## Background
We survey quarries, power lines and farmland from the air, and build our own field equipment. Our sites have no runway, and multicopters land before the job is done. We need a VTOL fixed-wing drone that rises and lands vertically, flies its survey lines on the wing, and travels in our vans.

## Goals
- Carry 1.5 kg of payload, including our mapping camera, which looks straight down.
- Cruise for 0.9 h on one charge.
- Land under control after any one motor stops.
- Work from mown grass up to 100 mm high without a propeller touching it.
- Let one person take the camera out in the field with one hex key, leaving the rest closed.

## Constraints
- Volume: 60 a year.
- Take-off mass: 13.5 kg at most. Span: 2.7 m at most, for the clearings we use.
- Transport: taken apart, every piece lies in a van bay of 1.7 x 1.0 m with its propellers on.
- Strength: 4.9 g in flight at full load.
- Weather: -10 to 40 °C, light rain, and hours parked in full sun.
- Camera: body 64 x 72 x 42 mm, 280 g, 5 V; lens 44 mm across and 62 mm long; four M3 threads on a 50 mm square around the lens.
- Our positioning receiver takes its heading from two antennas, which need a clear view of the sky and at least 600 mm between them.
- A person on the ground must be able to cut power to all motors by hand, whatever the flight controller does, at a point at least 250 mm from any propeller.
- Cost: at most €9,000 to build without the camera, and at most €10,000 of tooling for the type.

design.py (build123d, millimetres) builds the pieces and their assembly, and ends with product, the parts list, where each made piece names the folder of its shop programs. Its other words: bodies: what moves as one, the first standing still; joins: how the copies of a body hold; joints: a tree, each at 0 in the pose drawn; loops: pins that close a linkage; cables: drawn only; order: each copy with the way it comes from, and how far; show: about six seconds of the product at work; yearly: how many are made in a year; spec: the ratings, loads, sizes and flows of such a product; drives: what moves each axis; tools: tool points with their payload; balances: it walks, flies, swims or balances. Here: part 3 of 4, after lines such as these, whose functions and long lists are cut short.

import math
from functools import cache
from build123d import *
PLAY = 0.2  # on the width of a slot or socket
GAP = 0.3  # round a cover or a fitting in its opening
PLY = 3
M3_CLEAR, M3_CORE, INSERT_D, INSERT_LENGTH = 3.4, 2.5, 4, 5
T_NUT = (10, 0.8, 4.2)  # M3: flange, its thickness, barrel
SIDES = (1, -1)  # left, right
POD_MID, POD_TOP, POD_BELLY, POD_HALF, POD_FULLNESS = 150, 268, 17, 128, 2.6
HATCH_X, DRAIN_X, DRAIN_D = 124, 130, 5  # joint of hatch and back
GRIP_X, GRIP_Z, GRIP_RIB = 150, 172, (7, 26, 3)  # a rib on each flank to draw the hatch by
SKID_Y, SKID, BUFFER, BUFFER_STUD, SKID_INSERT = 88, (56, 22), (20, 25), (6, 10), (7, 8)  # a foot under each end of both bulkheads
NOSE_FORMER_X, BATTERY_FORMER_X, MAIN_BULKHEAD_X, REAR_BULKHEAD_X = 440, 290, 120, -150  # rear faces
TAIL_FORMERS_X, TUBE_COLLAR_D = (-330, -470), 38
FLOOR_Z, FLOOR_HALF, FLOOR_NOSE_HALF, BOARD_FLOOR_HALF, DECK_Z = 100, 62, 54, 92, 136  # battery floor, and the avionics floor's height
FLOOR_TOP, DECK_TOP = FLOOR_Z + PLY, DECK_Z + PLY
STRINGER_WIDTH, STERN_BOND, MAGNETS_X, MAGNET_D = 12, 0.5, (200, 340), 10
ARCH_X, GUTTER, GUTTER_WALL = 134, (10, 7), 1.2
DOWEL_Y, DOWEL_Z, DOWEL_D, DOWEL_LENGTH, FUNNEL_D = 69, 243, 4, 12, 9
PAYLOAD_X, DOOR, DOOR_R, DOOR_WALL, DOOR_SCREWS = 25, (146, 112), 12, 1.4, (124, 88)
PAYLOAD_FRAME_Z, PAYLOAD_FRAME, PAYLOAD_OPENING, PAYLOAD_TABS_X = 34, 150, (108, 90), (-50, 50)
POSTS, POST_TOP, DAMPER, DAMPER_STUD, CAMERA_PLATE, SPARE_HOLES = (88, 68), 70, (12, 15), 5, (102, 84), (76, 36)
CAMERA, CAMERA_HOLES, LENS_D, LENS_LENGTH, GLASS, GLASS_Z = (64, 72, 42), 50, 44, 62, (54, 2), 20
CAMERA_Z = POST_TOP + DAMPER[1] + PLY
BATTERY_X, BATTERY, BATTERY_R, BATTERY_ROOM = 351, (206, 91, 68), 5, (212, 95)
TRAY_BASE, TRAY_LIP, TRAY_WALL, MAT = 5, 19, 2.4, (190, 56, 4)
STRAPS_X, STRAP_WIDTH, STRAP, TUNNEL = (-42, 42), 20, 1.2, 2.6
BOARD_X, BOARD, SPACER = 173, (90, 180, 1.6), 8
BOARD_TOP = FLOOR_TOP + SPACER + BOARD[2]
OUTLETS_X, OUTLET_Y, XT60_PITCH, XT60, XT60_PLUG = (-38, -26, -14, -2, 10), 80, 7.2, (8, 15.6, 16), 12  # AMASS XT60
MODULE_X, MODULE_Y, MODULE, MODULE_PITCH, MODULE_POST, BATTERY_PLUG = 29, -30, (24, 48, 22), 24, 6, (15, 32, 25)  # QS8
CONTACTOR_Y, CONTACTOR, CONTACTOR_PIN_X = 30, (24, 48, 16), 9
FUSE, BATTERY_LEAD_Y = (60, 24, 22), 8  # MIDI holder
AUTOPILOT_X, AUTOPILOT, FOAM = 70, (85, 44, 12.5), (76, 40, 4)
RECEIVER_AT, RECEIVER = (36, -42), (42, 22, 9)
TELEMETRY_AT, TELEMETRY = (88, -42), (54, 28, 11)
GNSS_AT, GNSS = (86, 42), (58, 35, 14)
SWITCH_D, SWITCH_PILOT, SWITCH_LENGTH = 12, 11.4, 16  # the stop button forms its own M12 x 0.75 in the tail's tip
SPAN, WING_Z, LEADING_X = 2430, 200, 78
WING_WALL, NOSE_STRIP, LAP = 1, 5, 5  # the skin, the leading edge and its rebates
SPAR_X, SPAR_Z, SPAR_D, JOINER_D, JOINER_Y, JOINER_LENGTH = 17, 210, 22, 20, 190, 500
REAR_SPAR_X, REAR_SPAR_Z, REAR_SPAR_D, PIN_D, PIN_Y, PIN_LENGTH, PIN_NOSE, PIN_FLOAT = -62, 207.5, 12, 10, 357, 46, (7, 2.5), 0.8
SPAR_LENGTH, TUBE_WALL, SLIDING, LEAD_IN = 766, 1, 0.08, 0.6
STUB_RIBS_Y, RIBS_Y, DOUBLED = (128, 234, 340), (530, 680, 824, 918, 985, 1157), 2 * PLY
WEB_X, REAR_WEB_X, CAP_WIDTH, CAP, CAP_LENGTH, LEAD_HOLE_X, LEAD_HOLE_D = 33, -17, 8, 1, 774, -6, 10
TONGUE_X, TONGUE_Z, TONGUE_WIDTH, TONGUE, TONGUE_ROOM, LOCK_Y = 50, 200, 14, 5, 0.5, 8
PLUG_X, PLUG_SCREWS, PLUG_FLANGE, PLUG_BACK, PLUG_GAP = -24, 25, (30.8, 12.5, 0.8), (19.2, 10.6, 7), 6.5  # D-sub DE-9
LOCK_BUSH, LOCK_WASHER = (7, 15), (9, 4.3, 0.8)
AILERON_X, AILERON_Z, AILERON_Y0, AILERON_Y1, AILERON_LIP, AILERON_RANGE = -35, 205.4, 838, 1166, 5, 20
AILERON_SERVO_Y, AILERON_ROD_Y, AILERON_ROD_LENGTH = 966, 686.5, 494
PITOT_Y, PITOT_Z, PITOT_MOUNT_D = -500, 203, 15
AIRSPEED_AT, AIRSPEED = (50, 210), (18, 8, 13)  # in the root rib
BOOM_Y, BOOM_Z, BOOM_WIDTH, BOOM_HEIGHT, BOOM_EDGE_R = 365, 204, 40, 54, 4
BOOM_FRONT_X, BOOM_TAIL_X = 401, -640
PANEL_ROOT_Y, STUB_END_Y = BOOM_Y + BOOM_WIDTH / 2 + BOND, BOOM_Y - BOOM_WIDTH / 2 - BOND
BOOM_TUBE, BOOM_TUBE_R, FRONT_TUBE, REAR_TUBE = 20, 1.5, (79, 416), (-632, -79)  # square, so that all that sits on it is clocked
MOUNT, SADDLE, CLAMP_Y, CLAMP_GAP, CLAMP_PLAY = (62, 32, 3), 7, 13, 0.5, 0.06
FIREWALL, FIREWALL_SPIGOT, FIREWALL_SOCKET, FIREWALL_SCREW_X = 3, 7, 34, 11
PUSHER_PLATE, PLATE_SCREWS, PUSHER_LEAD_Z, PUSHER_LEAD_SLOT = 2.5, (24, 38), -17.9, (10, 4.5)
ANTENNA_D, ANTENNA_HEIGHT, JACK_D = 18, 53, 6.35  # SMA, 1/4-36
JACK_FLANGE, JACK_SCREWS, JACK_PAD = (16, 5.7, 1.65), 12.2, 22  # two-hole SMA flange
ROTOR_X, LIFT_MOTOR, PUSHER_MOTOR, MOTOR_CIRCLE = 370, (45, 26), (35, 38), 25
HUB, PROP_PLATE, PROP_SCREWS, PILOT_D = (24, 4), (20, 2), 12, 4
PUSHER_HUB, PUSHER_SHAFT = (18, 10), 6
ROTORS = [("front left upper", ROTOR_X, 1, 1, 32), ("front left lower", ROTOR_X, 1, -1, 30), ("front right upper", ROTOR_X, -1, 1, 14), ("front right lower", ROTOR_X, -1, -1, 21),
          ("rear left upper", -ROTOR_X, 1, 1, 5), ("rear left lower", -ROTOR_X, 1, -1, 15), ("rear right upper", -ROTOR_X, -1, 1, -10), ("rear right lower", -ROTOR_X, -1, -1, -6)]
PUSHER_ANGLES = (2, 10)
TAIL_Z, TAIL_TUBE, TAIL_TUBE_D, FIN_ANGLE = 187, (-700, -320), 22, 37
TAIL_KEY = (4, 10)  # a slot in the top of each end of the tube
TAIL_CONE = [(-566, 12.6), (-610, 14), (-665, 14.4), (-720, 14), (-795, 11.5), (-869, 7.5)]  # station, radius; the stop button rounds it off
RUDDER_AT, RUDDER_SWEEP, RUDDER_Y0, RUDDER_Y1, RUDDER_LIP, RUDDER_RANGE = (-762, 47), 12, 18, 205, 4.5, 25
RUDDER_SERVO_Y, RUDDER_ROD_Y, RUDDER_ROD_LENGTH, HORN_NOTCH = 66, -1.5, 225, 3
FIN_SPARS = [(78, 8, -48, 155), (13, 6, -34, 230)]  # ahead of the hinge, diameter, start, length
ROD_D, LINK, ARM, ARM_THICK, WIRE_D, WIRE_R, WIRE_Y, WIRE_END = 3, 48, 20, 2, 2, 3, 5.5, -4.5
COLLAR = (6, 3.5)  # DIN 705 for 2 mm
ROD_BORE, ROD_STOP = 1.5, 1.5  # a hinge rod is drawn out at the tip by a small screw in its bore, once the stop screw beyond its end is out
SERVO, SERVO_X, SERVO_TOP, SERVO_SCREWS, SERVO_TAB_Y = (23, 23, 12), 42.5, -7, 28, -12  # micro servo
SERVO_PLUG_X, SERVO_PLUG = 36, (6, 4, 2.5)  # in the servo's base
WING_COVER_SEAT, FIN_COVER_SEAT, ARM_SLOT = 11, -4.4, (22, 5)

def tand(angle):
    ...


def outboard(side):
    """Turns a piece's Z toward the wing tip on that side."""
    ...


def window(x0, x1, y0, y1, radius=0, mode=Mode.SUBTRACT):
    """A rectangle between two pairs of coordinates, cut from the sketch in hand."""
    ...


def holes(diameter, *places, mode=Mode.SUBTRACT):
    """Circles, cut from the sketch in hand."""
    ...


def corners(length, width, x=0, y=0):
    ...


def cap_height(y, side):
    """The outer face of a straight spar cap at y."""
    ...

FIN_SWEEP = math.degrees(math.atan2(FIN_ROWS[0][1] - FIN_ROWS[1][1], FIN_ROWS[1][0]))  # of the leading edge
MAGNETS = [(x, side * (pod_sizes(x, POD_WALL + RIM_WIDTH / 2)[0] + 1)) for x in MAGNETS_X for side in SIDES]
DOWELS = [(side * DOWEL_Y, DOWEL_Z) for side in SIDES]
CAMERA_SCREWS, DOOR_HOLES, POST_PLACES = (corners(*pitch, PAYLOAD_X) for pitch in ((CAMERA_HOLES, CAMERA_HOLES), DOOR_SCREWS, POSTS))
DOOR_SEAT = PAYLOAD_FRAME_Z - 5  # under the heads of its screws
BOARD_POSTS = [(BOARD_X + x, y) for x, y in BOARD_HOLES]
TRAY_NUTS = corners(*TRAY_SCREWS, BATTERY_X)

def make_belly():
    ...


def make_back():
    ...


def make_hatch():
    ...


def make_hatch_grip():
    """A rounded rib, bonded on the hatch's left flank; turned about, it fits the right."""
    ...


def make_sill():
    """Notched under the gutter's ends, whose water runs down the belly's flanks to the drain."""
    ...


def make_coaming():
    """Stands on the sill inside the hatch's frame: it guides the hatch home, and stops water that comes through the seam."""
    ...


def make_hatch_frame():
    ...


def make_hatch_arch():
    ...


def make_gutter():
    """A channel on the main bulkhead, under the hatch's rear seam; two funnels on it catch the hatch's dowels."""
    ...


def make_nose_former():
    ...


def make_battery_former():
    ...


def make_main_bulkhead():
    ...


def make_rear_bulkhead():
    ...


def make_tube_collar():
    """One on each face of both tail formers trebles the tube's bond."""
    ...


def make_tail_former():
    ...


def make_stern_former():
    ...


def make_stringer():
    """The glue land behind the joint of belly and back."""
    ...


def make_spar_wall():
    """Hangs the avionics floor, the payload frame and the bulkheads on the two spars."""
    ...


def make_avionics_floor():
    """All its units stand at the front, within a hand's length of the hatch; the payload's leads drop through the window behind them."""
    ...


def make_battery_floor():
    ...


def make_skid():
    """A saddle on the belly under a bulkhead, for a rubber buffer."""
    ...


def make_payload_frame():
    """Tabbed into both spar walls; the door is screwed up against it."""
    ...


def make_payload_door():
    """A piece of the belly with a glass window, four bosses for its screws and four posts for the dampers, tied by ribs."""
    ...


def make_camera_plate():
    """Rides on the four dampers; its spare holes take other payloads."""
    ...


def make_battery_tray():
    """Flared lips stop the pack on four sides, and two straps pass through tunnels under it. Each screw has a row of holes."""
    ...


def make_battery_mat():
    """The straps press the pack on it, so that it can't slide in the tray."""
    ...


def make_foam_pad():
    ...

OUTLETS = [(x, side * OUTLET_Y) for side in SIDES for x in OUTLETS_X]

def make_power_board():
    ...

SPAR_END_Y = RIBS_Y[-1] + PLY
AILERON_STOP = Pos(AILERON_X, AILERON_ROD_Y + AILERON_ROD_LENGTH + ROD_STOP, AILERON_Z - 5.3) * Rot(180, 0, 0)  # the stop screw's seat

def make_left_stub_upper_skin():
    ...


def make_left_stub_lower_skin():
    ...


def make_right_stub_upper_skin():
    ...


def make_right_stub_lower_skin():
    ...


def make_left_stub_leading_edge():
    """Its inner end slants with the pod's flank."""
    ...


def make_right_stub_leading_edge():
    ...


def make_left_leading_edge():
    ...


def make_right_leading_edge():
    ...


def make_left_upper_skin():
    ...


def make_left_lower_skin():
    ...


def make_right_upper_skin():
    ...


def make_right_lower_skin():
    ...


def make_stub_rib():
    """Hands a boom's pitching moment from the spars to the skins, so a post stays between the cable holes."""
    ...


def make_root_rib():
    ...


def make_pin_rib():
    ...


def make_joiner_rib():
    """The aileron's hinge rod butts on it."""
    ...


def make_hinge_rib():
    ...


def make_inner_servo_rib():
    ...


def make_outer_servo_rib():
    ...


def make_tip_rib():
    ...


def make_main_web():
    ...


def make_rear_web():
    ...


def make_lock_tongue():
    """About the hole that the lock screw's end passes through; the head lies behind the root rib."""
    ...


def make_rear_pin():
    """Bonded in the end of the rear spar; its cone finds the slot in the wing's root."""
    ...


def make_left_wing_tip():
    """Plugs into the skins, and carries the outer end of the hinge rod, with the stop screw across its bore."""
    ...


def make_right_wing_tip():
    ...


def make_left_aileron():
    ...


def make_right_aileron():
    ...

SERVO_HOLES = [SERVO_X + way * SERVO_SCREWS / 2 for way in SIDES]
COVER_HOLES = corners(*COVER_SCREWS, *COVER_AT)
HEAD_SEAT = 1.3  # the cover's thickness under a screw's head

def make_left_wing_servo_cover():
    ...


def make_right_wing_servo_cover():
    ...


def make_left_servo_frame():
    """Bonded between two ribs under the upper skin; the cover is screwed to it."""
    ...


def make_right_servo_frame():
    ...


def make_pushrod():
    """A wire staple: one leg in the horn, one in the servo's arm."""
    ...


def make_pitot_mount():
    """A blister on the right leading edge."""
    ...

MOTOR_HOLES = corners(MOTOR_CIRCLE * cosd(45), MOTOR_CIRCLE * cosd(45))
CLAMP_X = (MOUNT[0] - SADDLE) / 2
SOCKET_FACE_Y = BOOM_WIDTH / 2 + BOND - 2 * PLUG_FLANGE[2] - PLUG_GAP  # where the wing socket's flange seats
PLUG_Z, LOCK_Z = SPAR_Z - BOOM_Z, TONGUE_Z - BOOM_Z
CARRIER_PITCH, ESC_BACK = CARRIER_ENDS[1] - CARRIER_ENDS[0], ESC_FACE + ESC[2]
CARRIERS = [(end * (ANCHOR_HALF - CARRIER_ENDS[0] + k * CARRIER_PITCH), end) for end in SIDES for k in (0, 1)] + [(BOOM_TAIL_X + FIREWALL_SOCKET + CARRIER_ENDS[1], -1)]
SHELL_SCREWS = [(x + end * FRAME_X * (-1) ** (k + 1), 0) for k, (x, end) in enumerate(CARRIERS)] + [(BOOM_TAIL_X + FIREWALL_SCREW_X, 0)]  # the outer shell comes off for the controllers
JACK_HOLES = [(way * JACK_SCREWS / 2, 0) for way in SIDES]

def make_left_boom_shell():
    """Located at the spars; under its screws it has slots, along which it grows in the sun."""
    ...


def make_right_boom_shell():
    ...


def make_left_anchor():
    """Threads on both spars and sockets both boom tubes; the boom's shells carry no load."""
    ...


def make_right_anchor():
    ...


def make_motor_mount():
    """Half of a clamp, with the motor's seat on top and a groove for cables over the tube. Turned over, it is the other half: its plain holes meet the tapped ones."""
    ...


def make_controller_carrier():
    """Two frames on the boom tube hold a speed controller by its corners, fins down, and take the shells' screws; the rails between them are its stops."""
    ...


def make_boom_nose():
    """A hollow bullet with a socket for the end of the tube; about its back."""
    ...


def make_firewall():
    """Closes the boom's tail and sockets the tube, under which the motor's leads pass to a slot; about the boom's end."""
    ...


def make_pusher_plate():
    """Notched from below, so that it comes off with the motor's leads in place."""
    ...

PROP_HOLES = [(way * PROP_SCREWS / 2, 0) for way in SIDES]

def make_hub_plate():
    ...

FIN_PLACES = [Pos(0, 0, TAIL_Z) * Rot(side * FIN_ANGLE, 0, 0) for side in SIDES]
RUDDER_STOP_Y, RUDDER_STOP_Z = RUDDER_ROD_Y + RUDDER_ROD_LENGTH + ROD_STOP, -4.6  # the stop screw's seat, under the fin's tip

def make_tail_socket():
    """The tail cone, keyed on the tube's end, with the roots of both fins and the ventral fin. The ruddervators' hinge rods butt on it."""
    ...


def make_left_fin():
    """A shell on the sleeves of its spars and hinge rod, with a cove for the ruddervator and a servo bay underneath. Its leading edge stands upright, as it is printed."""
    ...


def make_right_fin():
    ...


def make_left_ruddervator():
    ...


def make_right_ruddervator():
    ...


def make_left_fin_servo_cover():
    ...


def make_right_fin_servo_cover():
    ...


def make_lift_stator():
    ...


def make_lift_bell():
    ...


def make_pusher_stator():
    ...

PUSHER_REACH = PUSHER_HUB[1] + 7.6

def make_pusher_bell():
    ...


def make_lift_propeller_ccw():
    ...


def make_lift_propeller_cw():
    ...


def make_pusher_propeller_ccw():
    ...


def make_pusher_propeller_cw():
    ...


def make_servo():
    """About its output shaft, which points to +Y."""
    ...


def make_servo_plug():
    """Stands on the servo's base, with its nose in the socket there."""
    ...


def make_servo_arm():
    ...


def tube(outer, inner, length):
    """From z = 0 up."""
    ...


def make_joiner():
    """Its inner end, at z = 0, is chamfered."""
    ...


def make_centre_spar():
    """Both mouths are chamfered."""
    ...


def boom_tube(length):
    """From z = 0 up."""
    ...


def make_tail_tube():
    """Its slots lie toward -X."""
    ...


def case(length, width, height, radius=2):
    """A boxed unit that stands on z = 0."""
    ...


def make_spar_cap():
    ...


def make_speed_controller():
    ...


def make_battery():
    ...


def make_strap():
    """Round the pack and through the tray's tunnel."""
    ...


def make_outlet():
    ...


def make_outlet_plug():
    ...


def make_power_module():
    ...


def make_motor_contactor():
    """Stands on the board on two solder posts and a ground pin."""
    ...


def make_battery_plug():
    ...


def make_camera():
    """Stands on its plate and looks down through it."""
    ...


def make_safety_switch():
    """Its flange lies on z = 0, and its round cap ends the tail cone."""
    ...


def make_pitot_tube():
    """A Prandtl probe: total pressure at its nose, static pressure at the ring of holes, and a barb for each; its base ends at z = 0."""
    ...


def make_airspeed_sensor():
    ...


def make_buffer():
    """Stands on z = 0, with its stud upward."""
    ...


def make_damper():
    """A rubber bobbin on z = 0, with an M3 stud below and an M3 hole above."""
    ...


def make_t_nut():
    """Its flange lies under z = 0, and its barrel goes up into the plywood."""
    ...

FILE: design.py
def make_antenna():
    with BuildPart() as antenna:
        with BuildSketch(Plane.XZ) as profile:
            r = ANTENNA_D / 2
            Polygon((0, 7), (JACK_D / 2, 7), (JACK_D / 2, 0), (r, 0), (r, 8), (r - 0.8, 10), (r - 0.8, ANTENNA_HEIGHT - 9), (r, ANTENNA_HEIGHT - 7), (r, ANTENNA_HEIGHT), (0, ANTENNA_HEIGHT), align=None)
            fillet(profile.vertices().group_by(Axis.Y)[-1].sort_by(Axis.X)[-1], 3)
        revolve(axis=Axis.Z)
    return antenna.part


def make_antenna_jack():
    """The top of its flange lies on z = 0."""
    with BuildPart() as jack:
        with BuildSketch():
            SlotOverall(*JACK_FLANGE[:2])
            holes(2.6, *JACK_HOLES)
        extrude(amount=-JACK_FLANGE[2])
        with BuildSketch(Plane.XY.offset(-9)):
            Circle(JACK_D / 2)
        extrude(amount=17)
        with BuildSketch():
            Circle(3.75)
        extrude(amount=2)
    return jack.part


def d_sub(shell, wall):
    """DE-9: the back of the flange lies on z = 0, the mouth looks to +Z."""
    with BuildPart() as part:
        with BuildSketch():
            RectangleRounded(*PLUG_FLANGE[:2], 1)
            holes(3.1, *((way * PLUG_SCREWS / 2, 0) for way in SIDES))
        extrude(amount=PLUG_FLANGE[2])
        with BuildSketch():
            RectangleRounded(*PLUG_BACK[:2], 3)
        extrude(amount=-PLUG_BACK[2])
        with BuildSketch(Plane.XY.offset(PLUG_FLANGE[2])) as mouth:
            Trapezoid(*shell, 80)
            fillet(mouth.vertices(), 2.6)
            if wall:
                offset(amount=-wall, mode=Mode.SUBTRACT)
        extrude(amount=5.9)
    return part.part


def make_wing_socket():
    return d_sub((17, 7.9), 0)


def make_wing_plug():
    return d_sub((18.5, 9.2), 0.5)


def screw(diameter, length, head, height, point=0.3):
    """Button or pan head; the head's underside lies on z = 0."""
    with BuildPart() as part:
        with BuildSketch(Plane.XZ):
            with BuildLine():
                Polyline((head * 0.24, height), (0, height), (0, -length), (max(diameter / 2 - point, 0.2), -length), (diameter / 2, point - length), (diameter / 2, 0), (head / 2, 0), (head / 2, height * 0.25))
                RadiusArc((head / 2, height * 0.25), (head * 0.24, height), -head * 0.5)
            make_face()
        revolve(axis=Axis.Z)
        with BuildSketch(Plane.XY.offset(height)):
            RegularPolygon(diameter / 3, 6, major_radius=False)
        extrude(amount=-height * 0.6, mode=Mode.SUBTRACT)
    return part.part


def m3_screw(length):
    return screw(3, length, 5.7, 1.65)


def hexagon(flats, bore, height):
    with BuildPart() as part:
        with BuildSketch():
            RegularPolygon(flats / 2, 6, major_radius=False)
            Circle(bore / 2, mode=Mode.SUBTRACT)
        extrude(amount=height)
    return part.part


def make_lock_nut():
    with BuildPart() as nut:
        add([hexagon(5.5, 3, 2.4), tube(5.2, 3, 4)])
    return nut.part


def make_dome_nut():
    with BuildPart() as nut:
        with BuildSketch(Plane.XZ) as profile:
            window(0, 4.75, 4.8, 12, mode=Mode.ADD)
            fillet(profile.vertices().group_by(Axis.Y)[-1].sort_by(Axis.X)[-1], 4.5)
            window(0, PUSHER_SHAFT / 2, 0, 7.2)
        revolve(axis=Axis.Z)
        add(hexagon(10, PUSHER_SHAFT, 4.8))
    return nut.part


def make_collar():
    """Its set screw lies along +X."""
    with BuildPart() as collar:
        add(tube(COLLAR[0], WIRE_D + 0.1, COLLAR[1]))
        with Locations(Pos(COLLAR[0] / 2, 0, COLLAR[1] / 2) * Rot(0, 90, 0)):
            Hole(2 / 2, COLLAR[0] / 2)
    return collar.part


def make_set_screw():
    """M2 x 2; its top lies on z = 0."""
    with BuildPart() as grub:
        Cylinder(2 / 2, 2, align=(Align.CENTER, Align.CENTER, Align.MAX))
        chamfer(grub.edges().sort_by(Axis.Z)[0], 0.24)
        with BuildSketch():
            RegularPolygon(0.45, 6, major_radius=False)
        extrude(amount=-0.8, mode=Mode.SUBTRACT)
    return grub.part


def insert(thread, outer, length):
    with BuildPart() as part:
        with BuildSketch():
            Circle(outer / 2)
            Circle(thread / 2, mode=Mode.SUBTRACT)
        extrude(amount=-length)
    return part.part


# ---------------------------------------------------------------- places

FLIP, FORWARD, AFT = Rot(180, 0, 0), Rot(0, 90, 0), Rot(0, -90, 0)


def either(side):
    """Turns a piece that is symmetric in Z over for the right side."""
    return Location() if side > 0 else FLIP


def boom(side, x=0, y=0, z=0):
    """A place in a boom; y counts outboard."""
    return Pos(x, side * (BOOM_Y + y), BOOM_Z + z)


def cap_place(side, level):
    root, tip = cap_height(PANEL_ROOT_Y, level), cap_height(SPAR_END_Y, level)
    slope = math.degrees(math.atan2(tip - root, SPAR_END_Y - PANEL_ROOT_Y))
    return Pos(WEB_X, side * (PANEL_ROOT_Y + SPAR_END_Y) / 2, (root + tip - level * CAP) / 2) * Rot(side * slope, 0, 0)


# Z points from the boom's axis to the motor
STATIONS = [boom(side, x) * either(level) for _, x, side, level, _ in ROTORS]
SEATS = [place * Pos(0, 0, BOOM_HEIGHT / 2) for place in STATIONS]
BELLS = [place * Rot(0, 0, level * angle) for place, (*_, level, angle) in zip(SEATS, ROTORS)]
HUBS = [place * Pos(0, 0, LIFT_MOTOR[1] + HUB[1] / 2) * either(level) for place, (*_, level, _) in zip(BELLS, ROTORS)]
SPINS = [-level * side * (1 if x > 0 else -1) for _, x, side, level, _ in ROTORS]  # 1: anticlockwise from above
PLATE_X = BOOM_TAIL_X - FIREWALL
PUSHER_SEATS = [boom(side, PLATE_X - PUSHER_PLATE) * AFT for side in SIDES]
PUSHER_HUBS = [boom(side, PLATE_X - PUSHER_PLATE - PUSHER_MOTOR[1] - PUSHER_HUB[1] / 2) * Rot(90 + angle, 0, 0) * FORWARD for side, angle in zip(SIDES, PUSHER_ANGLES)]
CARRIER_PLACES = [boom(side, x) * Rot(0, 0, 90 - end * 90) for side in SIDES for x, end in CARRIERS]
RUDDER_HINGES = [fin * Pos(RUDDER_AT[0], side * RUDDER_AT[1]) * Rot(0, 0, side * RUDDER_SWEEP) for fin, side in zip(FIN_PLACES, SIDES)]
# name, side, the linkage's place, the cover's seat
CONTROLS = [(f"{hand} aileron", side, Pos(AILERON_X, side * AILERON_SERVO_Y, AILERON_Z), WING_COVER_SEAT) for hand, side in zip(("left", "right"), SIDES)]
CONTROLS += [(f"{hand} ruddervator", side, hinge * Pos(0, side * RUDDER_SERVO_Y), FIN_COVER_SEAT) for hand, side, hinge in zip(("left", "right"), SIDES, RUDDER_HINGES)]
LINKAGES = [(side, place) for _, side, place, _ in CONTROLS]
COLLARS = [place * Pos(x, -side * GAP, -ARM) * outboard(-side) * Rot(0, 0, -side * 90) for side, place in LINKAGES for x in (0, LINK)]
TRAY, BOARD_PLACE = Pos(BATTERY_X, 0, FLOOR_TOP), Pos(BOARD_X, 0, BOARD_TOP)
OUTLET_PLACES = [BOARD_PLACE * Pos(x, y) * Rot(0, 0, 180 if y > 0 else 0) for x, y in OUTLETS]
BATTERY_TOP = FLOOR_TOP + TRAY_BASE + MAT[2] + BATTERY[2]
SKIDS = [Pos(x + PLY / 2, 0) * Rot(0, 0, turn) for x in (MAIN_BULKHEAD_X, REAR_BULKHEAD_X) for turn in (0, 180)]
LOCKS = [boom(side, TONGUE_X, LOCK_Y, -BOOM_HEIGHT / 2) for side in SIDES]
ROD_STOPS = [Pos(0, (side - 1) * AILERON_STOP.position.Y) * AILERON_STOP for side in SIDES]
ROD_STOPS += [hinge * Pos(0, side * RUDDER_STOP_Y, RUDDER_STOP_Z) * FLIP for hinge, side in zip(RUDDER_HINGES, SIDES)]
PITOT_X = LEADING_X - NOSE_STRIP - LAP  # the probe's base lies behind the leading edge

if __name__ == "__main__":
    stringer, spar_wall, skid, stub_rib = make_stringer(), make_spar_wall(), make_skid(), make_stub_rib()
    root_rib, pin_rib, joiner_rib, hinge_rib = make_root_rib(), make_pin_rib(), make_joiner_rib(), make_hinge_rib()
    inner_servo_rib, outer_servo_rib, tip_rib = make_inner_servo_rib(), make_outer_servo_rib(), make_tip_rib()
    main_web, rear_web, spar_cap, lock_tongue = make_main_web(), make_rear_web(), make_spar_cap(), make_lock_tongue()
    left_shell, right_shell, esc = make_left_boom_shell(), make_right_boom_shell(), make_speed_controller()
    lift_stator, lift_bell, pusher_stator, pusher_bell = make_lift_stator(), make_lift_bell(), make_pusher_stator(), make_pusher_bell()
    lift_ccw, lift_cw = make_lift_propeller_ccw(), make_lift_propeller_cw()
    servo, servo_arm, servo_plug, collar, set_screw, strap = make_servo(), make_servo_arm(), make_servo_plug(), make_collar(), make_set_screw(), make_strap()
    outlet, outlet_plug, wing_socket, wing_plug = make_outlet(), make_outlet_plug(), make_wing_socket(), make_wing_plug()
    antenna, jack, magnet, dowel = make_antenna(), make_antenna_jack(), tube(MAGNET_D, 0, PLY), tube(DOWEL_D, 0, DOWEL_LENGTH)
    joiner, hatch_grip, tube_collar, buffer, damper, t_nut = make_joiner(), make_hatch_grip(), make_tube_collar(), make_buffer(), make_damper(), make_t_nut()
    front_tube, rear_tube = (boom_tube(x1 - x0) for x0, x1 in (FRONT_TUBE, REAR_TUBE))
    fin_spar, fin_rear_spar = (tube(d, d - 2 * TUBE_WALL, length) for _, d, _, length in FIN_SPARS)
    aileron_rod, rudder_rod = tube(ROD_D, ROD_BORE, AILERON_ROD_LENGTH), tube(ROD_D, ROD_BORE, RUDDER_ROD_LENGTH)
    m3x6, m3x8, m3x10, m3x12, m3x35 = (m3_screw(length) for length in (6, 8, 10, 12, 35))
    lock_screw, small_screw = screw(4, 30, 7.6, 2.2), screw(2.2, 6.5, 4.2, 1.83, 1.7)
    spacer, lock_nut, dome_nut, washer = hexagon(5.5, 3, SPACER), make_lock_nut(), make_dome_nut(), tube(12, 6.4, 1.6)
    lock_bush, lock_washer = hexagon(LOCK_BUSH[0], 4, LOCK_BUSH[1]), tube(*LOCK_WASHER)
    m3_insert, skid_insert = insert(3, INSERT_D, INSERT_LENGTH), insert(BUFFER_STUD[0], *SKID_INSERT)

    assembly = Compound(children=[
        Location() * make_belly(),  # Belly-1
        Location() * make_back(),  # Back-1
        Location() * make_hatch(),  # Hatch-1
        Location() * make_hatch_frame(),  # Hatch frame-1
        Location() * make_hatch_arch(),  # Hatch arch-1
        *[Pos(GRIP_X, 0) * Rot(0, 0, turn) * hatch_grip for turn in (0, 180)],  # Hatch grip
        Location() * make_sill(),  # Sill-1
        Location() * make_coaming(),  # Coaming-1
        Location() * make_gutter(),  # Gutter-1
        Location() * make_nose_former(),  # Nose former-1
        Location() * make_battery_former(),  # Battery former-1
        Location() * make_main_bulkhead(),  # Main bulkhead-1
        Location() * make_rear_bulkhead(),  # Rear bulkhead-1
        Location() * make_tail_former(),  # Tail former-1
        Location() * make_stern_former(),  # Stern former-1
        Location() * make_avionics_floor(),  # Avionics floor-1
        Location() * make_battery_floor(),  # Battery floor-1
        *[Pos(0, 0, POD_MID) * either(side) * stringer for side in SIDES],  # Stringer
        *[Pos(0, side * (FLOOR_HALF + PLY / 2)) * spar_wall for side in SIDES],  # Spar wall
        *[place * skid for place in SKIDS],  # Skid
        *[place * Pos(0, SKID_Y, BUFFER[1]) * FLIP * skid_insert for place in SKIDS],  # Skid insert
        *[place * Pos(0, SKID_Y) * buffer for place in SKIDS],  # Buffer
        *[Pos(x, y, z) * magnet for z in (POD_MID - PLY, POD_MID) for x, y in MAGNETS],  # Magnet

        *[Pos(ARCH_X + PLY, y, z) * AFT * dowel for y, z in DOWELS],  # Hatch dowel
        TRAY * make_battery_tray(),  # Battery tray-1
        *[Pos(x, y, FLOOR_Z) * t_nut for x, y in TRAY_NUTS],  # Tray nut
        *[Pos(x, y, FLOOR_TOP + TRAY_BASE - 2) * m3x8 for x, y in TRAY_NUTS],  # Tray screw with thread lock
        TRAY * Pos(0, 0, TRAY_BASE) * make_battery_mat(),  # Battery mat-1
        TRAY * Pos(0, 0, TRAY_BASE + MAT[2]) * make_battery(),  # Battery-1
        *[TRAY * Pos(x, 0) * strap for x in STRAPS_X],  # Battery strap
        Pos(BATTERY_X, MODULE_Y + BATTERY_LEAD_Y, BATTERY_TOP) * case(*FUSE, 4),  # Main fuse-1
        BOARD_PLACE * Pos(0, 0, -BOARD[2]) * make_power_board(),  # Power board-1
        *[Pos(x, y, FLOOR_TOP) * spacer for x, y in BOARD_POSTS],  # Spacer
        *[Pos(x, y, z) * either(way) * m3x6 for z, way in ((FLOOR_Z, -1), (BOARD_TOP, 1)) for x, y in BOARD_POSTS],  # Board screw with thread lock
        *[place * outlet for place in OUTLET_PLACES],  # Outlet
        *[place * Pos(0, 0, XT60[2]) * outlet_plug for place in OUTLET_PLACES],  # Outlet plug
        BOARD_PLACE * Pos(MODULE_X, MODULE_Y) * make_power_module(),  # Power module-1
        BOARD_PLACE * Pos(MODULE_X, MODULE_Y, MODULE[2]) * make_battery_plug(),  # Battery plug-1
        BOARD_PLACE * Pos(MODULE_X, CONTACTOR_Y) * make_motor_contactor(),  # Motor contactor-1
        Pos(AUTOPILOT_X, 0, DECK_TOP) * make_foam_pad(),  # Foam pad-1
        Pos(AUTOPILOT_X, 0, DECK_TOP + FOAM[2]) * case(*AUTOPILOT, 5),  # Flight controller-1
        Pos(*GNSS_AT, DECK_TOP) * case(*GNSS),  # Positioning receiver-1
        Pos(*TELEMETRY_AT, DECK_TOP) * case(*TELEMETRY),  # Telemetry radio-1
        Pos(*RECEIVER_AT, DECK_TOP) * case(*RECEIVER),  # Control receiver-1

        Location() * make_payload_frame(),  # Payload frame-1
        *[Pos(x, y, PAYLOAD_FRAME_Z + PLY) * FLIP * t_nut for x, y in DOOR_HOLES],  # Door nut
        Location() * make_payload_door(),  # Payload door-1
        *[Pos(x, y, DOOR_SEAT) * FLIP * m3x10 for x, y in DOOR_HOLES],  # Door screw with nylon patch
        Pos(PAYLOAD_X, 0, GLASS_Z) * tube(GLASS[0], 0, GLASS[1]),  # Window-1
        *[Pos(x, y, POST_TOP) * m3_insert for x, y in POST_PLACES],  # Post insert
        *[Pos(x, y, POST_TOP) * damper for x, y in POST_PLACES],  # Damper
        Location() * make_camera_plate(),  # Camera plate-1
        *[Pos(x, y, CAMERA_Z) * m3x8 for x, y in POST_PLACES],  # Damper screw with thread lock
        Pos(PAYLOAD_X, 0, CAMERA_Z) * make_camera(),  # Camera-1
        *[Pos(x, y, CAMERA_Z - PLY) * FLIP * m3x8 for x, y in CAMERA_SCREWS],  # Camera screw with thread lock

        Pos(SPAR_X, -SPAR_LENGTH / 2, SPAR_Z) * outboard(1) * make_centre_spar(),  # Centre spar-1
        Pos(REAR_SPAR_X, -SPAR_LENGTH / 2, REAR_SPAR_Z) * outboard(1) * tube(REAR_SPAR_D, PIN_D, SPAR_LENGTH),  # Rear spar-1
        *[Pos(0, side * (y + PLY / 2)) * stub_rib for side in SIDES for y in STUB_RIBS_Y],  # Stub rib
        Location() * make_left_stub_upper_skin(),  # Left stub upper skin-1
        Location() * make_left_stub_lower_skin(),  # Left stub lower skin-1
        Location() * make_right_stub_upper_skin(),  # Right stub upper skin-1
        Location() * make_right_stub_lower_skin(),  # Right stub lower skin-1
        Location() * make_left_stub_leading_edge(),  # Left stub leading edge-1
        Location() * make_right_stub_leading_edge(),  # Right stub leading edge-1
        Location() * make_left_leading_edge(),  # Left leading edge-1
        Location() * make_right_leading_edge(),  # Right leading edge-1
        Location() * make_left_upper_skin(),  # Left upper skin-1
        Location() * make_left_lower_skin(),  # Left lower skin-1
        Location() * make_right_upper_skin(),  # Right upper skin-1
        Location() * make_right_lower_skin(),  # Right lower skin-1
        Location() * make_left_wing_tip(),  # Left wing tip-1
        Location() * make_right_wing_tip(),  # Right wing tip-1
        *[Pos(0, side * (PANEL_ROOT_Y + ply * PLY)) * root_rib for ply in (0.5, 1.5) for side in SIDES],  # Root rib
        *[Pos(0, side * (RIBS_Y[0] + PLY / 2)) * pin_rib for side in SIDES],  # Pin rib
        *[Pos(0, side * (RIBS_Y[1] + ply * PLY)) * joiner_rib for ply in (0.5, 1.5) for side in SIDES],  # Joiner rib
        *[Pos(0, side * (RIBS_Y[2] + PLY / 2)) * hinge_rib for side in SIDES],  # Hinge rib
        *[Pos(0, side * (RIBS_Y[3] + PLY / 2)) * inner_servo_rib for side in SIDES],  # Inner servo rib
        *[Pos(0, side * (RIBS_Y[4] + PLY / 2)) * outer_servo_rib for side in SIDES],  # Outer servo rib
        *[Pos(0, side * (RIBS_Y[5] + PLY / 2)) * tip_rib for side in SIDES],  # Tip rib
        *[Pos(WEB_X, 0) * Rot(0, 0, turn) * main_web for turn in (0, 180)],  # Main web
        *[Pos(REAR_WEB_X, 0) * Rot(0, 0, turn) * rear_web for turn in (0, 180)],  # Rear web
        *[cap_place(side, level) * spar_cap for side in SIDES for level in SIDES],  # Spar cap
        *[Pos(SPAR_X, side * JOINER_Y, SPAR_Z) * outboard(side) * joiner for side in SIDES],  # Joiner
        *[Pos(REAR_SPAR_X, side * PIN_Y, REAR_SPAR_Z) * outboard(side) * make_rear_pin() for side in SIDES],  # Rear pin
        *[boom(side, TONGUE_X, LOCK_Y, LOCK_Z) * either(side) * lock_tongue for side in SIDES],  # Lock tongue
        *[place * lock_bush for place in LOCKS],  # Lock bush
        *[place * FLIP * lock_washer for place in LOCKS],  # Lock washer
        *[place * FLIP * Pos(0, 0, LOCK_WASHER[2]) * lock_screw for place in LOCKS],  # Wing lock screw with nylon patch
        *[Pos(PLUG_X, side * PANEL_ROOT_Y, SPAR_Z) * Rot(90, 0, 0) * Rot(0, 90 - side * 90, 0) * wing_plug for side in SIDES],  # Wing plug
        *[Pos(PLUG_X + way * PLUG_SCREWS / 2, side * (PANEL_ROOT_Y - PLUG_FLANGE[2]), SPAR_Z) * outboard(-side) * m3x12 for side in SIDES for way in SIDES],  # Plug screw
        *[Pos(PLUG_X + way * PLUG_SCREWS / 2, side * (PANEL_ROOT_Y + DOUBLED), SPAR_Z) * outboard(side) * Rot(0, 0, 90) * lock_nut for side in SIDES for way in SIDES],  # Plug nut
        Location() * make_left_servo_frame(),  # Left servo frame-1
        Location() * make_right_servo_frame(),  # Right servo frame-1
        *[Pos(AILERON_X, side * AILERON_ROD_Y, AILERON_Z) * outboard(side) * aileron_rod for side in SIDES],  # Aileron hinge rod
        LINKAGES[0][1] * make_left_aileron(),  # Left aileron-1
        LINKAGES[1][1] * make_right_aileron(),  # Right aileron-1
        LINKAGES[0][1] * make_left_wing_servo_cover(),  # Left wing servo cover-1
        LINKAGES[1][1] * make_right_wing_servo_cover(),  # Right wing servo cover-1
        Location() * make_pitot_mount(),  # Pitot mount-1
        Pos(PITOT_X, PITOT_Y, PITOT_Z) * FORWARD * make_pitot_tube(),  # Pitot tube-1
        Pos(AIRSPEED_AT[0], -PANEL_ROOT_Y, AIRSPEED_AT[1]) * outboard(-1) * make_airspeed_sensor(),  # Airspeed sensor-1

        boom(1) * make_left_anchor(),  # Left anchor-1
        boom(-1) * make_right_anchor(),  # Right anchor-1
        *[boom(side) * left_shell for side in SIDES],  # Left boom shell
        *[boom(side) * right_shell for side in SIDES],  # Right boom shell
        *[boom(side, FRONT_TUBE[0]) * FORWARD * front_tube for side in SIDES],  # Front boom tube
        *[boom(side, REAR_TUBE[0]) * FORWARD * rear_tube for side in SIDES],  # Rear boom tube
        *[place * make_controller_carrier() for place in CARRIER_PLACES],  # Controller carrier
        *[place * Pos(0, 0, ESC_BACK) * FLIP * esc for place in CARRIER_PLACES],  # Speed controller
        *[boom(side, x, side * hand * BOOM_WIDTH / 2, z) * outboard(hand) * small_screw for side in SIDES for hand in SIDES for x, z in SHELL_SCREWS],  # Shell screw
        *[boom(side, PLUG_X, SOCKET_FACE_Y, PLUG_Z) * Rot(90, 0, 0) * Rot(0, 90 + side * 90, 0) * wing_socket for side in SIDES],  # Wing socket
        *[boom(side, PLUG_X + way * PLUG_SCREWS / 2, SOCKET_FACE_Y + PLUG_FLANGE[2], PLUG_Z) * outboard(side) * small_screw for side in SIDES for way in SIDES],  # Socket screw
        *[boom(side, 0, 0, BOOM_HEIGHT / 2) * jack for side in SIDES],  # Antenna jack
        *[boom(side, x, y, BOOM_HEIGHT / 2) * small_screw for side in SIDES for x, y in JACK_HOLES],  # Jack screw
        *[boom(side, 0, 0, BOOM_HEIGHT / 2 + 2) * antenna for side in SIDES],  # Antenna
        *[place * make_motor_mount() for place in STATIONS],  # Motor mount
        *[place * Pos(way * CLAMP_X, CLAMP_Y) * m3x35 for place in SEATS for way in SIDES],  # Clamp screw with thread lock
        *[place * lift_stator for place in SEATS],  # Lift stator
        *[place * lift_bell for place in BELLS],  # Lift bell
        *[place * Pos(x, y, -MOUNT[2]) * FLIP * m3x6 for place in SEATS for x, y in MOTOR_HOLES],  # Motor screw with thread lock
        *[place * lift_ccw for place, spin in zip(HUBS, SPINS) if spin > 0],  # Lift propeller CCW
        *[place * lift_cw for place, spin in zip(HUBS, SPINS) if spin < 0],  # Lift propeller CW
        *[place * Pos(0, 0, LIFT_MOTOR[1] + HUB[1]) * make_hub_plate() for place in BELLS],  # Hub plate
        *[place * Pos(x, y, LIFT_MOTOR[1] + HUB[1] + PROP_PLATE[1]) * m3x10 for place in BELLS for x, y in PROP_HOLES],  # Hub screw with thread lock
        *[boom(side, BOOM_FRONT_X) * make_boom_nose() for side in SIDES],  # Boom nose
        *[boom(side, BOOM_TAIL_X) * make_firewall() for side in SIDES],  # Firewall
        *[boom(side, PLATE_X, y, z) * AFT * m3_insert for side in SIDES for y, z in corners(*PLATE_SCREWS)],  # Insert
        *[boom(side, PLATE_X - PUSHER_PLATE) * FORWARD * Rot(0, 0, 90) * make_pusher_plate() for side in SIDES],  # Pusher plate
        *[boom(side, PLATE_X - PUSHER_PLATE, y, z) * AFT * m3x8 for side in SIDES for y, z in corners(*PLATE_SCREWS)],  # Plate screw with thread lock
        *[place * pusher_stator for place in PUSHER_SEATS],  # Pusher stator
        *[place * pusher_bell for place in PUSHER_SEATS],  # Pusher bell
        *[place * Pos(x, y, -PUSHER_PLATE) * FLIP * m3x6 for place in PUSHER_SEATS for x, y in MOTOR_HOLES],  # Pusher screw with thread lock
        PUSHER_HUBS[0] * make_pusher_propeller_ccw(),  # Pusher propeller CCW-1
        PUSHER_HUBS[1] * make_pusher_propeller_cw(),  # Pusher propeller CW-1
        *[place * Pos(0, 0, PUSHER_MOTOR[1] + PUSHER_HUB[1]) * washer for place in PUSHER_SEATS],  # Hub washer
        *[place * Pos(0, 0, PUSHER_MOTOR[1] + PUSHER_HUB[1] + 1.6) * dome_nut for place in PUSHER_SEATS],  # Hub nut with thread lock

        Pos(TAIL_TUBE[0], 0, TAIL_Z) * FORWARD * make_tail_tube(),  # Tail tube-1
        *[Pos(x + way * PLY, 0, TAIL_Z) * FORWARD * tube_collar for way in SIDES for x in TAIL_FORMERS_X],  # Tube collar
        Pos(0, 0, TAIL_Z) * make_tail_socket(),  # Tail socket-1
        Pos(TAIL_CONE[-1][0], 0, TAIL_Z) * AFT * make_safety_switch(),  # Safety stop switch-1
        FIN_PLACES[0] * Rot(-90, -FIN_SWEEP, 0) * make_left_fin(),  # Left fin-1
        FIN_PLACES[1] * Rot(90, -FIN_SWEEP, 0) * make_right_fin(),  # Right fin-1
        *[hinge * Pos(FIN_SPARS[0][0], side * FIN_SPARS[0][2]) * outboard(side) * fin_spar for hinge, side in zip(RUDDER_HINGES, SIDES)],  # Fin spar
        *[hinge * Pos(FIN_SPARS[1][0], side * FIN_SPARS[1][2]) * outboard(side) * fin_rear_spar for hinge, side in zip(RUDDER_HINGES, SIDES)],  # Fin rear spar
        *[hinge * Pos(0, side * RUDDER_ROD_Y) * outboard(side) * rudder_rod for hinge, side in zip(RUDDER_HINGES, SIDES)],  # Ruddervator hinge rod
        LINKAGES[2][1] * make_left_ruddervator(),  # Left ruddervator-1
        LINKAGES[3][1] * make_right_ruddervator(),  # Right ruddervator-1
        LINKAGES[2][1] * make_left_fin_servo_cover(),  # Left fin servo cover-1
        LINKAGES[3][1] * make_right_fin_servo_cover(),  # Right fin servo cover-1

        *[place * Pos(LINK, 0) * either(side) * servo for side, place in LINKAGES],  # Servo
        *[place * Pos(LINK, 0) * Rot(0, 0, 90 - side * 90) * servo_arm for side, place in LINKAGES],  # Servo arm
        *[place * Pos(SERVO_PLUG_X, side * (SERVO_TOP - SERVO[1])) * outboard(-side) * servo_plug for side, place in LINKAGES],  # Servo plug
        *[place * small_screw for place in ROD_STOPS],  # Rod stop screw
        *[place * Pos(x, side * (SERVO_TAB_Y + 2)) * outboard(side) * small_screw for side, place in LINKAGES for x in SERVO_HOLES],  # Servo screw
        *[place * Pos(x, side * y, seat + math.copysign(HEAD_SEAT, seat)) * either(seat) * small_screw for _, side, place, seat in CONTROLS for x, y in COVER_HOLES],  # Cover screw
        *[place * Pos(0, 0, -ARM) * either(side) * make_pushrod() for side, place in LINKAGES],  # Pushrod
        *[place * collar for place in COLLARS],  # Collar
        *[place * Pos(COLLAR[0] / 2, 0, COLLAR[1] / 2) * FORWARD * set_screw for place in COLLARS],  # Set screw with thread lock
    ])


# ---------------------------------------------------------------- product

BLACK, ANODISED, NYLON, CARBON, WOOD = "#222428 paint", "black anodised", "#303134 plastic", "#1b1c1f plastic", "maple"
HANDS = (("Left", 1), ("Right", -1))
UP, DOWN, AHEAD, BEHIND, LEFT, RIGHT = [0, 0, 1], [0, 0, -1], [1, 0, 0], [-1, 0, 0], [0, 1, 0], [0, -1, 0]


def made(material, finish, *names):
    return {name: {"folder": name.lower().replace(" ", "_"), "material": material, "finish": finish} for name in names}


def handed(*names):
    return [f"{hand} {name}" for name in names for hand, _ in HANDS]


def unit(name, finish, grams, material="ABS", **more):
    return {"bought": name, "finish": finish, "material": material, "grams": grams, **more}


def carbon(outer, inner, length, ends=""):
    kind = "roll-wrapped" if outer > ROD_D else "pultruded"
    return unit(f"{kind} carbon tube {outer} x {inner}, {length} long{ends}", CARBON, round(math.pi / 4 * (outer**2 - inner**2) * length * 0.00155), "carbon fibre")


def square_carbon(length):
    return unit(f"roll-wrapped square carbon tube {BOOM_TUBE} x {BOOM_TUBE} x {TUBE_WALL}, {length} long", CARBON, round(4 * (BOOM_TUBE - TUBE_WALL) * TUBE_WALL * length * 0.00155), "carbon fibre")


def thread(male, d, pitch, z0, z1, x=0, y=0):
    return {"male": male, "d": d, "pitch": pitch, "from": [x, y, z0], "to": [x, y, z1]}


def tapped(places, z0, z1):
    return [thread(False, 3, 0.5, z0, z1, x, y) for x, y in places]


def copies(name, count, group=0):
    """The names of one group of copies, where the groups follow each other."""
    return [f"{name}-{group * count + k + 1}" for k in range(count)]


def point(place, x=0, y=0, z=0):
    return [round(v, 3) for v in (place * Pos(x, y, z)).position]


def way(place, x=0, y=0, z=0):
    return [round(v, 5) for v in (place * Pos(x, y, z)).position - place.position]


def glue(first, *others):
    return [[first, other, "glue"] for other in others]


def put(what, source=None, travel=40):
    step = {"put": [what] if isinstance(what, str) else what}
    return {**step, "from": source, "travel": travel} if source else step


def group(name, steps, source, travel):
    return [{"group": name, "steps": steps}, put("@" + name, source, travel)]


def ribbon(d, finishes, *turns, across=LEFT):
    """Wires side by side, spread one way at the start, on straight runs between the given points; the innermost bends on a little over three diameters."""
    turns, across, spread = [Vector(*p) for p in turns], Vector(across) * (d + 0.1), (len(finishes) - 1) / 2
    runs = [(b - a).normalized() for a, b in zip(turns, turns[1:])]
    stops = [(turns[0], runs[0], across)]
    for corner, before, after in zip(turns[1:], runs, runs[1:]):
        angle = before.get_angle(after)
        edgewise = 1 - abs(across.normalized().dot(before.cross(after).normalized()))
        reach = max((3.2 + spread * edgewise) * d * tand(angle / 2), d)
        stops.append((corner - before * reach, before, across))
        across = across.rotate(Axis((0, 0, 0), before.cross(after)), angle)
        stops.append((corner + after * reach, after, across))
    stops.append((turns[-1], runs[-1], across))
    return [{"d": d, "finish": finish, "through": [["frame", [round(v, 2) for v in p + aside * (k - spread)], [round(v, 3) for v in along]] for p, along, aside in stops]}
            for k, finish in enumerate(finishes)]


def cable(d, finish, *turns):
    return ribbon(d, [finish], *turns)[0]


LIFT_UNIT = "brushless outrunner motor 4010, 300 KV, 22.2 V, 450 W"
PUSHER_UNIT = "brushless outrunner motor 2820, 500 KV, 22.2 V, 520 W"
SERVO_UNIT = "metal-gear micro servo with potentiometer, 6 V, 0.35 N m"
PIECES = {
    **made("ASA", BLACK, "Belly", "Back", "Hatch", *handed("boom shell")),
    **made("plywood", BLACK, *handed("stub upper skin", "stub lower skin", "upper skin", "lower skin")),
    **made("spruce", BLACK, *handed("stub leading edge", "leading edge")),
    **made("plywood", WOOD, "Hatch frame", "Hatch arch", "Sill", "Coaming", "Nose former", "Battery former", "Main bulkhead", "Rear bulkhead", "Tail former", "Stern former", "Tube collar",
           "Avionics floor", "Battery floor", "Payload frame", "Camera plate", "Stringer", "Spar wall",
           "Stub rib", "Root rib", "Pin rib", "Joiner rib", "Hinge rib", "Inner servo rib", "Outer servo rib", "Tip rib", "Main web", "Rear web"),
    **made("PA12", BLACK, "Hatch grip", "Payload door", "Tail socket", "Boom nose", "Firewall", "Pitot mount", *handed("wing tip", "aileron", "fin", "ruddervator", "wing servo cover", "fin servo cover")),
    **made("PA12", NYLON, "Skid", "Gutter", "Battery tray", "Controller carrier", *handed("anchor", "servo frame")),
    **made("aluminium 6061-T6", ANODISED, "Motor mount", "Pusher plate", "Hub plate", "Lock tongue", "Rear pin"),
    **made("stainless steel 304", "stainless steel", "Pushrod"),
    **made("foam", "dark grey plastic", "Foam pad", "Battery mat"),
    **made("FR4", "green plastic", "Power board"),
    "Centre spar": carbon(SPAR_D, JOINER_D, SPAR_LENGTH, ", mouths chamfered"),
    "Rear spar": carbon(REAR_SPAR_D, PIN_D, SPAR_LENGTH),
    # the joiners are sanded under size by SLIDING, so that they slide in the spar
    "Joiner": carbon(JOINER_D, JOINER_D - 2 * TUBE_WALL, JOINER_LENGTH, ", one end chamfered"),
    "Front boom tube": square_carbon(FRONT_TUBE[1] - FRONT_TUBE[0]),
    "Rear boom tube": square_carbon(REAR_TUBE[1] - REAR_TUBE[0]),
    "Tail tube": carbon(TAIL_TUBE_D, TAIL_TUBE_D - 2 * TUBE_WALL, TAIL_TUBE[1] - TAIL_TUBE[0], f", ends slotted {TAIL_KEY[0]} x {TAIL_KEY[1]}"),
    **{name: carbon(d, d - 2 * TUBE_WALL, length) for name, (_, d, _, length) in zip(("Fin spar", "Fin rear spar"), FIN_SPARS)},
    "Aileron hinge rod": carbon(ROD_D, ROD_BORE, AILERON_ROD_LENGTH),
    "Ruddervator hinge rod": carbon(ROD_D, ROD_BORE, RUDDER_ROD_LENGTH),
    "Spar cap": unit(f"pultruded carbon strip {CAP_WIDTH} x {CAP}, {CAP_LENGTH} long", CARBON, 10, "carbon fibre"),
    "Lift stator": unit(LIFT_UNIT, ANODISED, 62, "aluminium", threads=tapped(MOTOR_HOLES, 0, 4)),
    "Lift bell": unit(LIFT_UNIT, ANODISED, 38, "aluminium", threads=tapped(PROP_HOLES, LIFT_MOTOR[1], LIFT_MOTOR[1] - 5)),
    "Pusher stator": unit(PUSHER_UNIT, ANODISED, 80, "aluminium", threads=tapped(MOTOR_HOLES, 0, 4)),
    "Pusher bell": unit(PUSHER_UNIT, ANODISED, 52, "aluminium",
                        threads=[{"male": True, "d": PUSHER_SHAFT, "pitch": 1, "from": [0, 0, PUSHER_MOTOR[1] + PUSHER_HUB[1] - 2], "to": [0, 0, PUSHER_MOTOR[1] + PUSHER_REACH]}]),
    **{f"Lift propeller {hand}": unit(f"carbon propeller 18 x 6.1 inch, {hand}", "#45484d plastic", 31, "carbon fibre") for hand in ("CCW", "CW")},
    **{f"Pusher propeller {hand}": unit(f"carbon propeller 12 x 8 inch, {hand}", "#45484d plastic", 20, "carbon fibre") for hand in ("CCW", "CW")},
    "Speed controller": unit("brushless speed controller 40 A, 6S, sensorless, potted, with finned heat sink and settable motor current limit", ANODISED, 32, "aluminium"),
    "Servo": unit(SERVO_UNIT, "#1f3f8f plastic", 12),
    "Servo arm": unit(SERVO_UNIT, "black plastic", 2, "PA6"),
    "Servo plug": unit("keyed 3-pin servo lead plug 3 A", "white plastic", 0.3, "PA6"),
    "Collar": unit("shaft collar DIN 705, 2 x 6 x 3.5", "stainless steel", 0.6, "stainless steel",
                   threads=[{"male": False, "d": 2, "pitch": 0.4, "from": [COLLAR[0] / 2, 0, COLLAR[1] / 2], "to": [0, 0, COLLAR[1] / 2]}]),
    "Battery": unit("lithium polymer battery 6S, 22.2 V, 22 Ah, 25 C, with balancing protection board and thermistor", "#56606b plastic", 2500),
    "Battery strap": unit("hook-and-loop strap 20 x 400", "#c0281e plastic", 8, "fabric", flexible=True),
    "Main fuse": unit("MIDI fuse 150 A, 32 V, in a covered in-line holder", "black plastic", 38, "PA6"),
    "Battery plug": unit("QS8 anti-spark plug, 150 A and 250 A peak", "black plastic", 28, "PA6"),
    "Power module": unit("Hall current and voltage module 250 A with QS8 socket", "black plastic", 54, "PA6"),
    "Motor contactor": unit("solid-state contactor 250 A, 30 V, with soft start and an input for a stop button", "black plastic", 42, "PA6"),
    "Outlet": unit("XT60 board socket 60 A", "#e0b020 plastic", 4, "PA6"),
    "Outlet plug": unit("XT60 cable plug 60 A", "#e0b020 plastic", 4, "PA6"),
    "Flight controller": unit("flight controller with gyroscopes, accelerometers, barometer, two supply inputs and 16 outputs on two servo rails, 5 V 2.5 W", "#d0d3d6 plastic", 60),
    "Positioning receiver": unit("two-antenna RTK positioning and heading receiver, 5 V 1 W", "#3a6ea5 plastic", 38),
    "Telemetry radio": unit("telemetry radio 915 MHz with built-in antenna, 5 V 0.5 W", "black plastic", 24),
    "Control receiver": unit("radio control receiver 2.4 GHz, 5 V 0.3 W", "black plastic", 10),
    "Camera": unit("mapping camera 24 MP with 25 mm lens, 5 V 4 W", ANODISED, 280, "aluminium", threads=tapped(corners(CAMERA_HOLES, CAMERA_HOLES), 0, 7)),
    "Safety stop switch": unit("latching safety stop button, normally closed, 12 mm, IP67, 30 V 2 A", ANODISED, 7, "aluminium", threads=[thread(True, SWITCH_D, -0.75, 0, -10)]),
    "Window": unit(f"coated optical window {GLASS[0]} x {GLASS[1]}", "clear", 11, "glass"),
    "Damper": unit("silicone vibration damper 12 x 15, M3 stud and hole", "#3a6ea5 rubber", 3, "silicone", threads=[thread(True, 3, 0.5, 0, -DAMPER_STUD), *tapped([(0, 0)], DAMPER[1], DAMPER[1] - DAMPER_STUD - 1)]),
    "Buffer": unit("rubber buffer 20 x 25, 55 Shore A, M6 stud", "black rubber", 13, "rubber NR", threads=[thread(True, BUFFER_STUD[0], 1, BUFFER[1], BUFFER[1] + BUFFER_STUD[1])]),
    **dict.fromkeys(("Tray nut", "Door nut"), unit("T-nut M3 for 3 mm plywood", "stainless steel", 0.7, "stainless steel 304", threads=tapped([(0, 0)], -T_NUT[1], PLY - PLAY))),
    "Lock bush": unit("hexagon spacer M4 x 15, tapped through", "stainless steel", 3.7, "stainless steel 303", threads=[thread(False, 4, 0.7, 0, LOCK_BUSH[1])]),
    "Airspeed sensor": unit("differential pressure sensor 1 psi, I2C, 5 V", "black plastic", 4),
    "Pitot tube": unit("pitot-static probe 4 x 82 with two hose barbs", ANODISED, 5, "aluminium"),
    "Antenna": unit("helical GNSS antenna, SMA", "black plastic", 16, threads=[{"male": False, "d": JACK_D, "pitch": 0.706, "from": [0, 0, 0], "to": [0, 0, 7]}]),
    "Antenna jack": unit("SMA panel jack with two-hole flange", "brass", 3, "brass", threads=[{"male": True, "d": JACK_D, "pitch": 0.706, "from": [0, 0, 2], "to": [0, 0, 8]}]),
    "Wing socket": unit("D-sub DE-9 socket 5 A", "zinc steel", 6, "steel"),
    "Wing plug": unit("D-sub DE-9 plug 5 A", "zinc steel", 6, "steel"),
    "Spacer": unit("hexagon spacer M3 x 8, tapped through", "aluminium", 0.4, "aluminium", threads=tapped([(0, 0)], 0, SPACER)),
    **{name: {"bought": size} for name, size in {
        "Magnet": "MAGNET 10x3", "Hatch dowel": "ISO2338 4x12", "Insert": "INSERT M3x5", "Post insert": "INSERT M3x5", "Skid insert": "INSERT M6x8",
        "Tray screw with thread lock": "ISO7380 M3x8", "Damper screw with thread lock": "ISO7380 M3x8", "Plug nut": "ISO10511 M3", "Board screw with thread lock": "ISO7380 M3x6", "Camera screw with thread lock": "ISO7380 M3x8",
        "Plug screw": "ISO7380 M3x12", "Socket screw": "TAPPING 2.2x6.5", "Servo screw": "TAPPING 2.2x6.5", "Motor screw with thread lock": "ISO7380 M3x6", "Pusher screw with thread lock": "ISO7380 M3x6"}.items()},
    # those that the weather reaches are black-oxide stainless
    **{name: {"bought": size, "finish": "blackened steel", "material": "stainless steel 304"} for name, size in {
        "Clamp screw with thread lock": "ISO7380 M3x35", "Hub screw with thread lock": "ISO7380 M3x10", "Plate screw with thread lock": "ISO7380 M3x8", "Wing lock screw with nylon patch": "ISO7380 M4x30",
        "Lock washer": "ISO7089 M4", "Door screw with nylon patch": "ISO7380 M3x10", "Rod stop screw": "TAPPING 2.2x6.5",
        "Cover screw": "TAPPING 2.2x6.5", "Shell screw": "TAPPING 2.2x6.5", "Jack screw": "TAPPING 2.2x6.5", "Set screw with thread lock": "ISO4026 M2x2",
        "Hub washer": "ISO7089 M6", "Hub nut with thread lock": "DIN1587 M6"}.items()},
}

# Pod
FORMERS, RINGS = ["Nose former-1", "Battery former-1"], ["Main bulkhead-1", "Rear bulkhead-1", "Tail former-1", "Stern former-1"]
STRINGERS, WALLS, SPAR_COPIES = copies("Stringer", 2), copies("Spar wall", 2), ["Centre spar-1", "Rear spar-1"]
OUTLET_COPIES, OUTLET_PLUGS, TUBE_COLLARS = copies("Outlet", len(OUTLETS)), copies("Outlet plug", len(OUTLETS)), copies("Tube collar", 4)
# each unit, and how far it moves inboard to pass the main bulkhead's door
AVIONICS = [("Control receiver-1", 15), ("Telemetry radio-1", 15), ("Positioning receiver-1", -15), ("Foam pad-1", 0), ("Flight controller-1", 0)]
bodies = {"frame": [], "hatch": ["Hatch-1", "Hatch frame-1", "Hatch arch-1", *copies("Magnet", 4, 1), *copies("Hatch dowel", 2), *copies("Hatch grip", 2)]}
joints = [{"name": "hatch", "type": "slide", "on": "frame", "moves": "hatch", "at": [HATCH_X, DOWEL_Y, DOWEL_Z], "axis": AHEAD, "range": [0, 60], "loose": True, "holds_by": ["Magnet-1", "Magnet-5"]}]
loops, drives = [], []

joins = [
    *glue("Belly-1", "Back-1", "Sill-1", *FORMERS, *RINGS, *STRINGERS, *copies("Skid", 4)),
    *glue("Back-1", *RINGS, *STRINGERS),
    *glue("Sill-1", *FORMERS, "Coaming-1", *copies("Magnet", 4)), *glue(RINGS[0], "Gutter-1"),
    *glue("Hatch-1", "Hatch frame-1", "Hatch arch-1", *copies("Hatch grip", 2)), *glue("Hatch frame-1", *copies("Magnet", 4, 1)), *glue("Hatch arch-1", *copies("Hatch dowel", 2)),
    *glue("Avionics floor-1", *WALLS, *RINGS[:2]), *glue("Payload frame-1", *WALLS, *copies("Door nut", 4)), *glue("Payload door-1", "Window-1"),
    # double-sided foam tape, which a blade parts
    *glue("Avionics floor-1", *(name for name, _ in AVIONICS[:4])), *glue("Foam pad-1", "Flight controller-1"), *glue("Battery-1", "Main fuse-1"), *glue("Battery tray-1", "Battery mat-1"),
    *glue("Battery floor-1", RINGS[0], *FORMERS, *copies("Tray nut", 4)),
    *(join for wall in WALLS for join in glue(wall, *RINGS[:2], *SPAR_COPIES)),
    *(join for stringer in STRINGERS for join in glue(stringer, *RINGS)),
    *glue("Tail tube-1", *RINGS[2:], *TUBE_COLLARS, "Tail socket-1"), *glue(RINGS[2], *TUBE_COLLARS[::2]), *glue(RINGS[3], *TUBE_COLLARS[1::2]),
    *glue("Tail socket-1", "Safety stop switch-1"),  # polyurethane sealant on its thread, against rain and vibration
    *(["Power board-1", part, "solder"] for part in (*OUTLET_COPIES, "Power module-1", "Motor contactor-1")),
    # knurled and set hot
    *([f"Skid-{n}", f"Skid insert-{n}", "press"] for n in range(1, 5)), *(["Payload door-1", name, "press"] for name in copies("Post insert", 4)),
    # plugs that pull out by hand, held by their sprung contacts
    *([a, b, "press"] for a, b in zip((*OUTLET_COPIES, "Power module-1", *copies("Servo", 4)), (*OUTLET_PLUGS, "Battery plug-1", *copies("Servo plug", 4)))),
    # closed by hook and loop
    *([strap, held, "tie"] for strap in copies("Battery strap", 2) for held in ("Battery-1", "Battery tray-1")),
]
# Leads and hoses are drawn in before the skin over them closes; the steps leave them out
order = [
    put("Belly-1"), put(copies("Skid", 4), DOWN), put(copies("Skid insert", 4), DOWN, 15), put(copies("Buffer", 4), DOWN, 20),
    *group("pod frame", [
        put(WALLS[0]), put("Avionics floor-1", RIGHT, 20), put("Payload frame-1", RIGHT, 20), put(copies("Door nut", 4), UP, 15),
        put(WALLS[1], RIGHT), put(RINGS[0], AHEAD), put(RINGS[1], BEHIND),
        *group("battery bay", [
            put("Battery floor-1"), put(copies("Tray nut", 4), DOWN), put(copies("Spacer", 5), UP), put(copies("Board screw with thread lock", 5), DOWN),
            *group("board", [put("Power board-1"), put([*OUTLET_COPIES, "Power module-1", "Motor contactor-1"], UP)], UP, 40),
            put(copies("Board screw with thread lock", 5, 1), UP), put(FORMERS, DOWN, 70)], AHEAD, 40),
        put(STRINGERS[0], LEFT, 100), put(RINGS[2:], RIGHT, 260), put(STRINGERS[1], RIGHT, 100),
        # the tail tube is bonded while the frame is open on all sides
        put(TUBE_COLLARS[:2], AHEAD, 20), put(TUBE_COLLARS[2:], BEHIND, 20), put("Tail tube-1", BEHIND, 180)], UP, 160),
    *group("sill", [put("Sill-1"), put(copies("Magnet", 4), UP), put("Coaming-1", UP)], UP, 140), put("Gutter-1", AHEAD, 30),
    {"put": ["Back-1"], "path": [[-170, 0, 0], [0, 0, 140]]}, put(SPAR_COPIES, LEFT, 540),
]

# Rotors
motor_groups = []
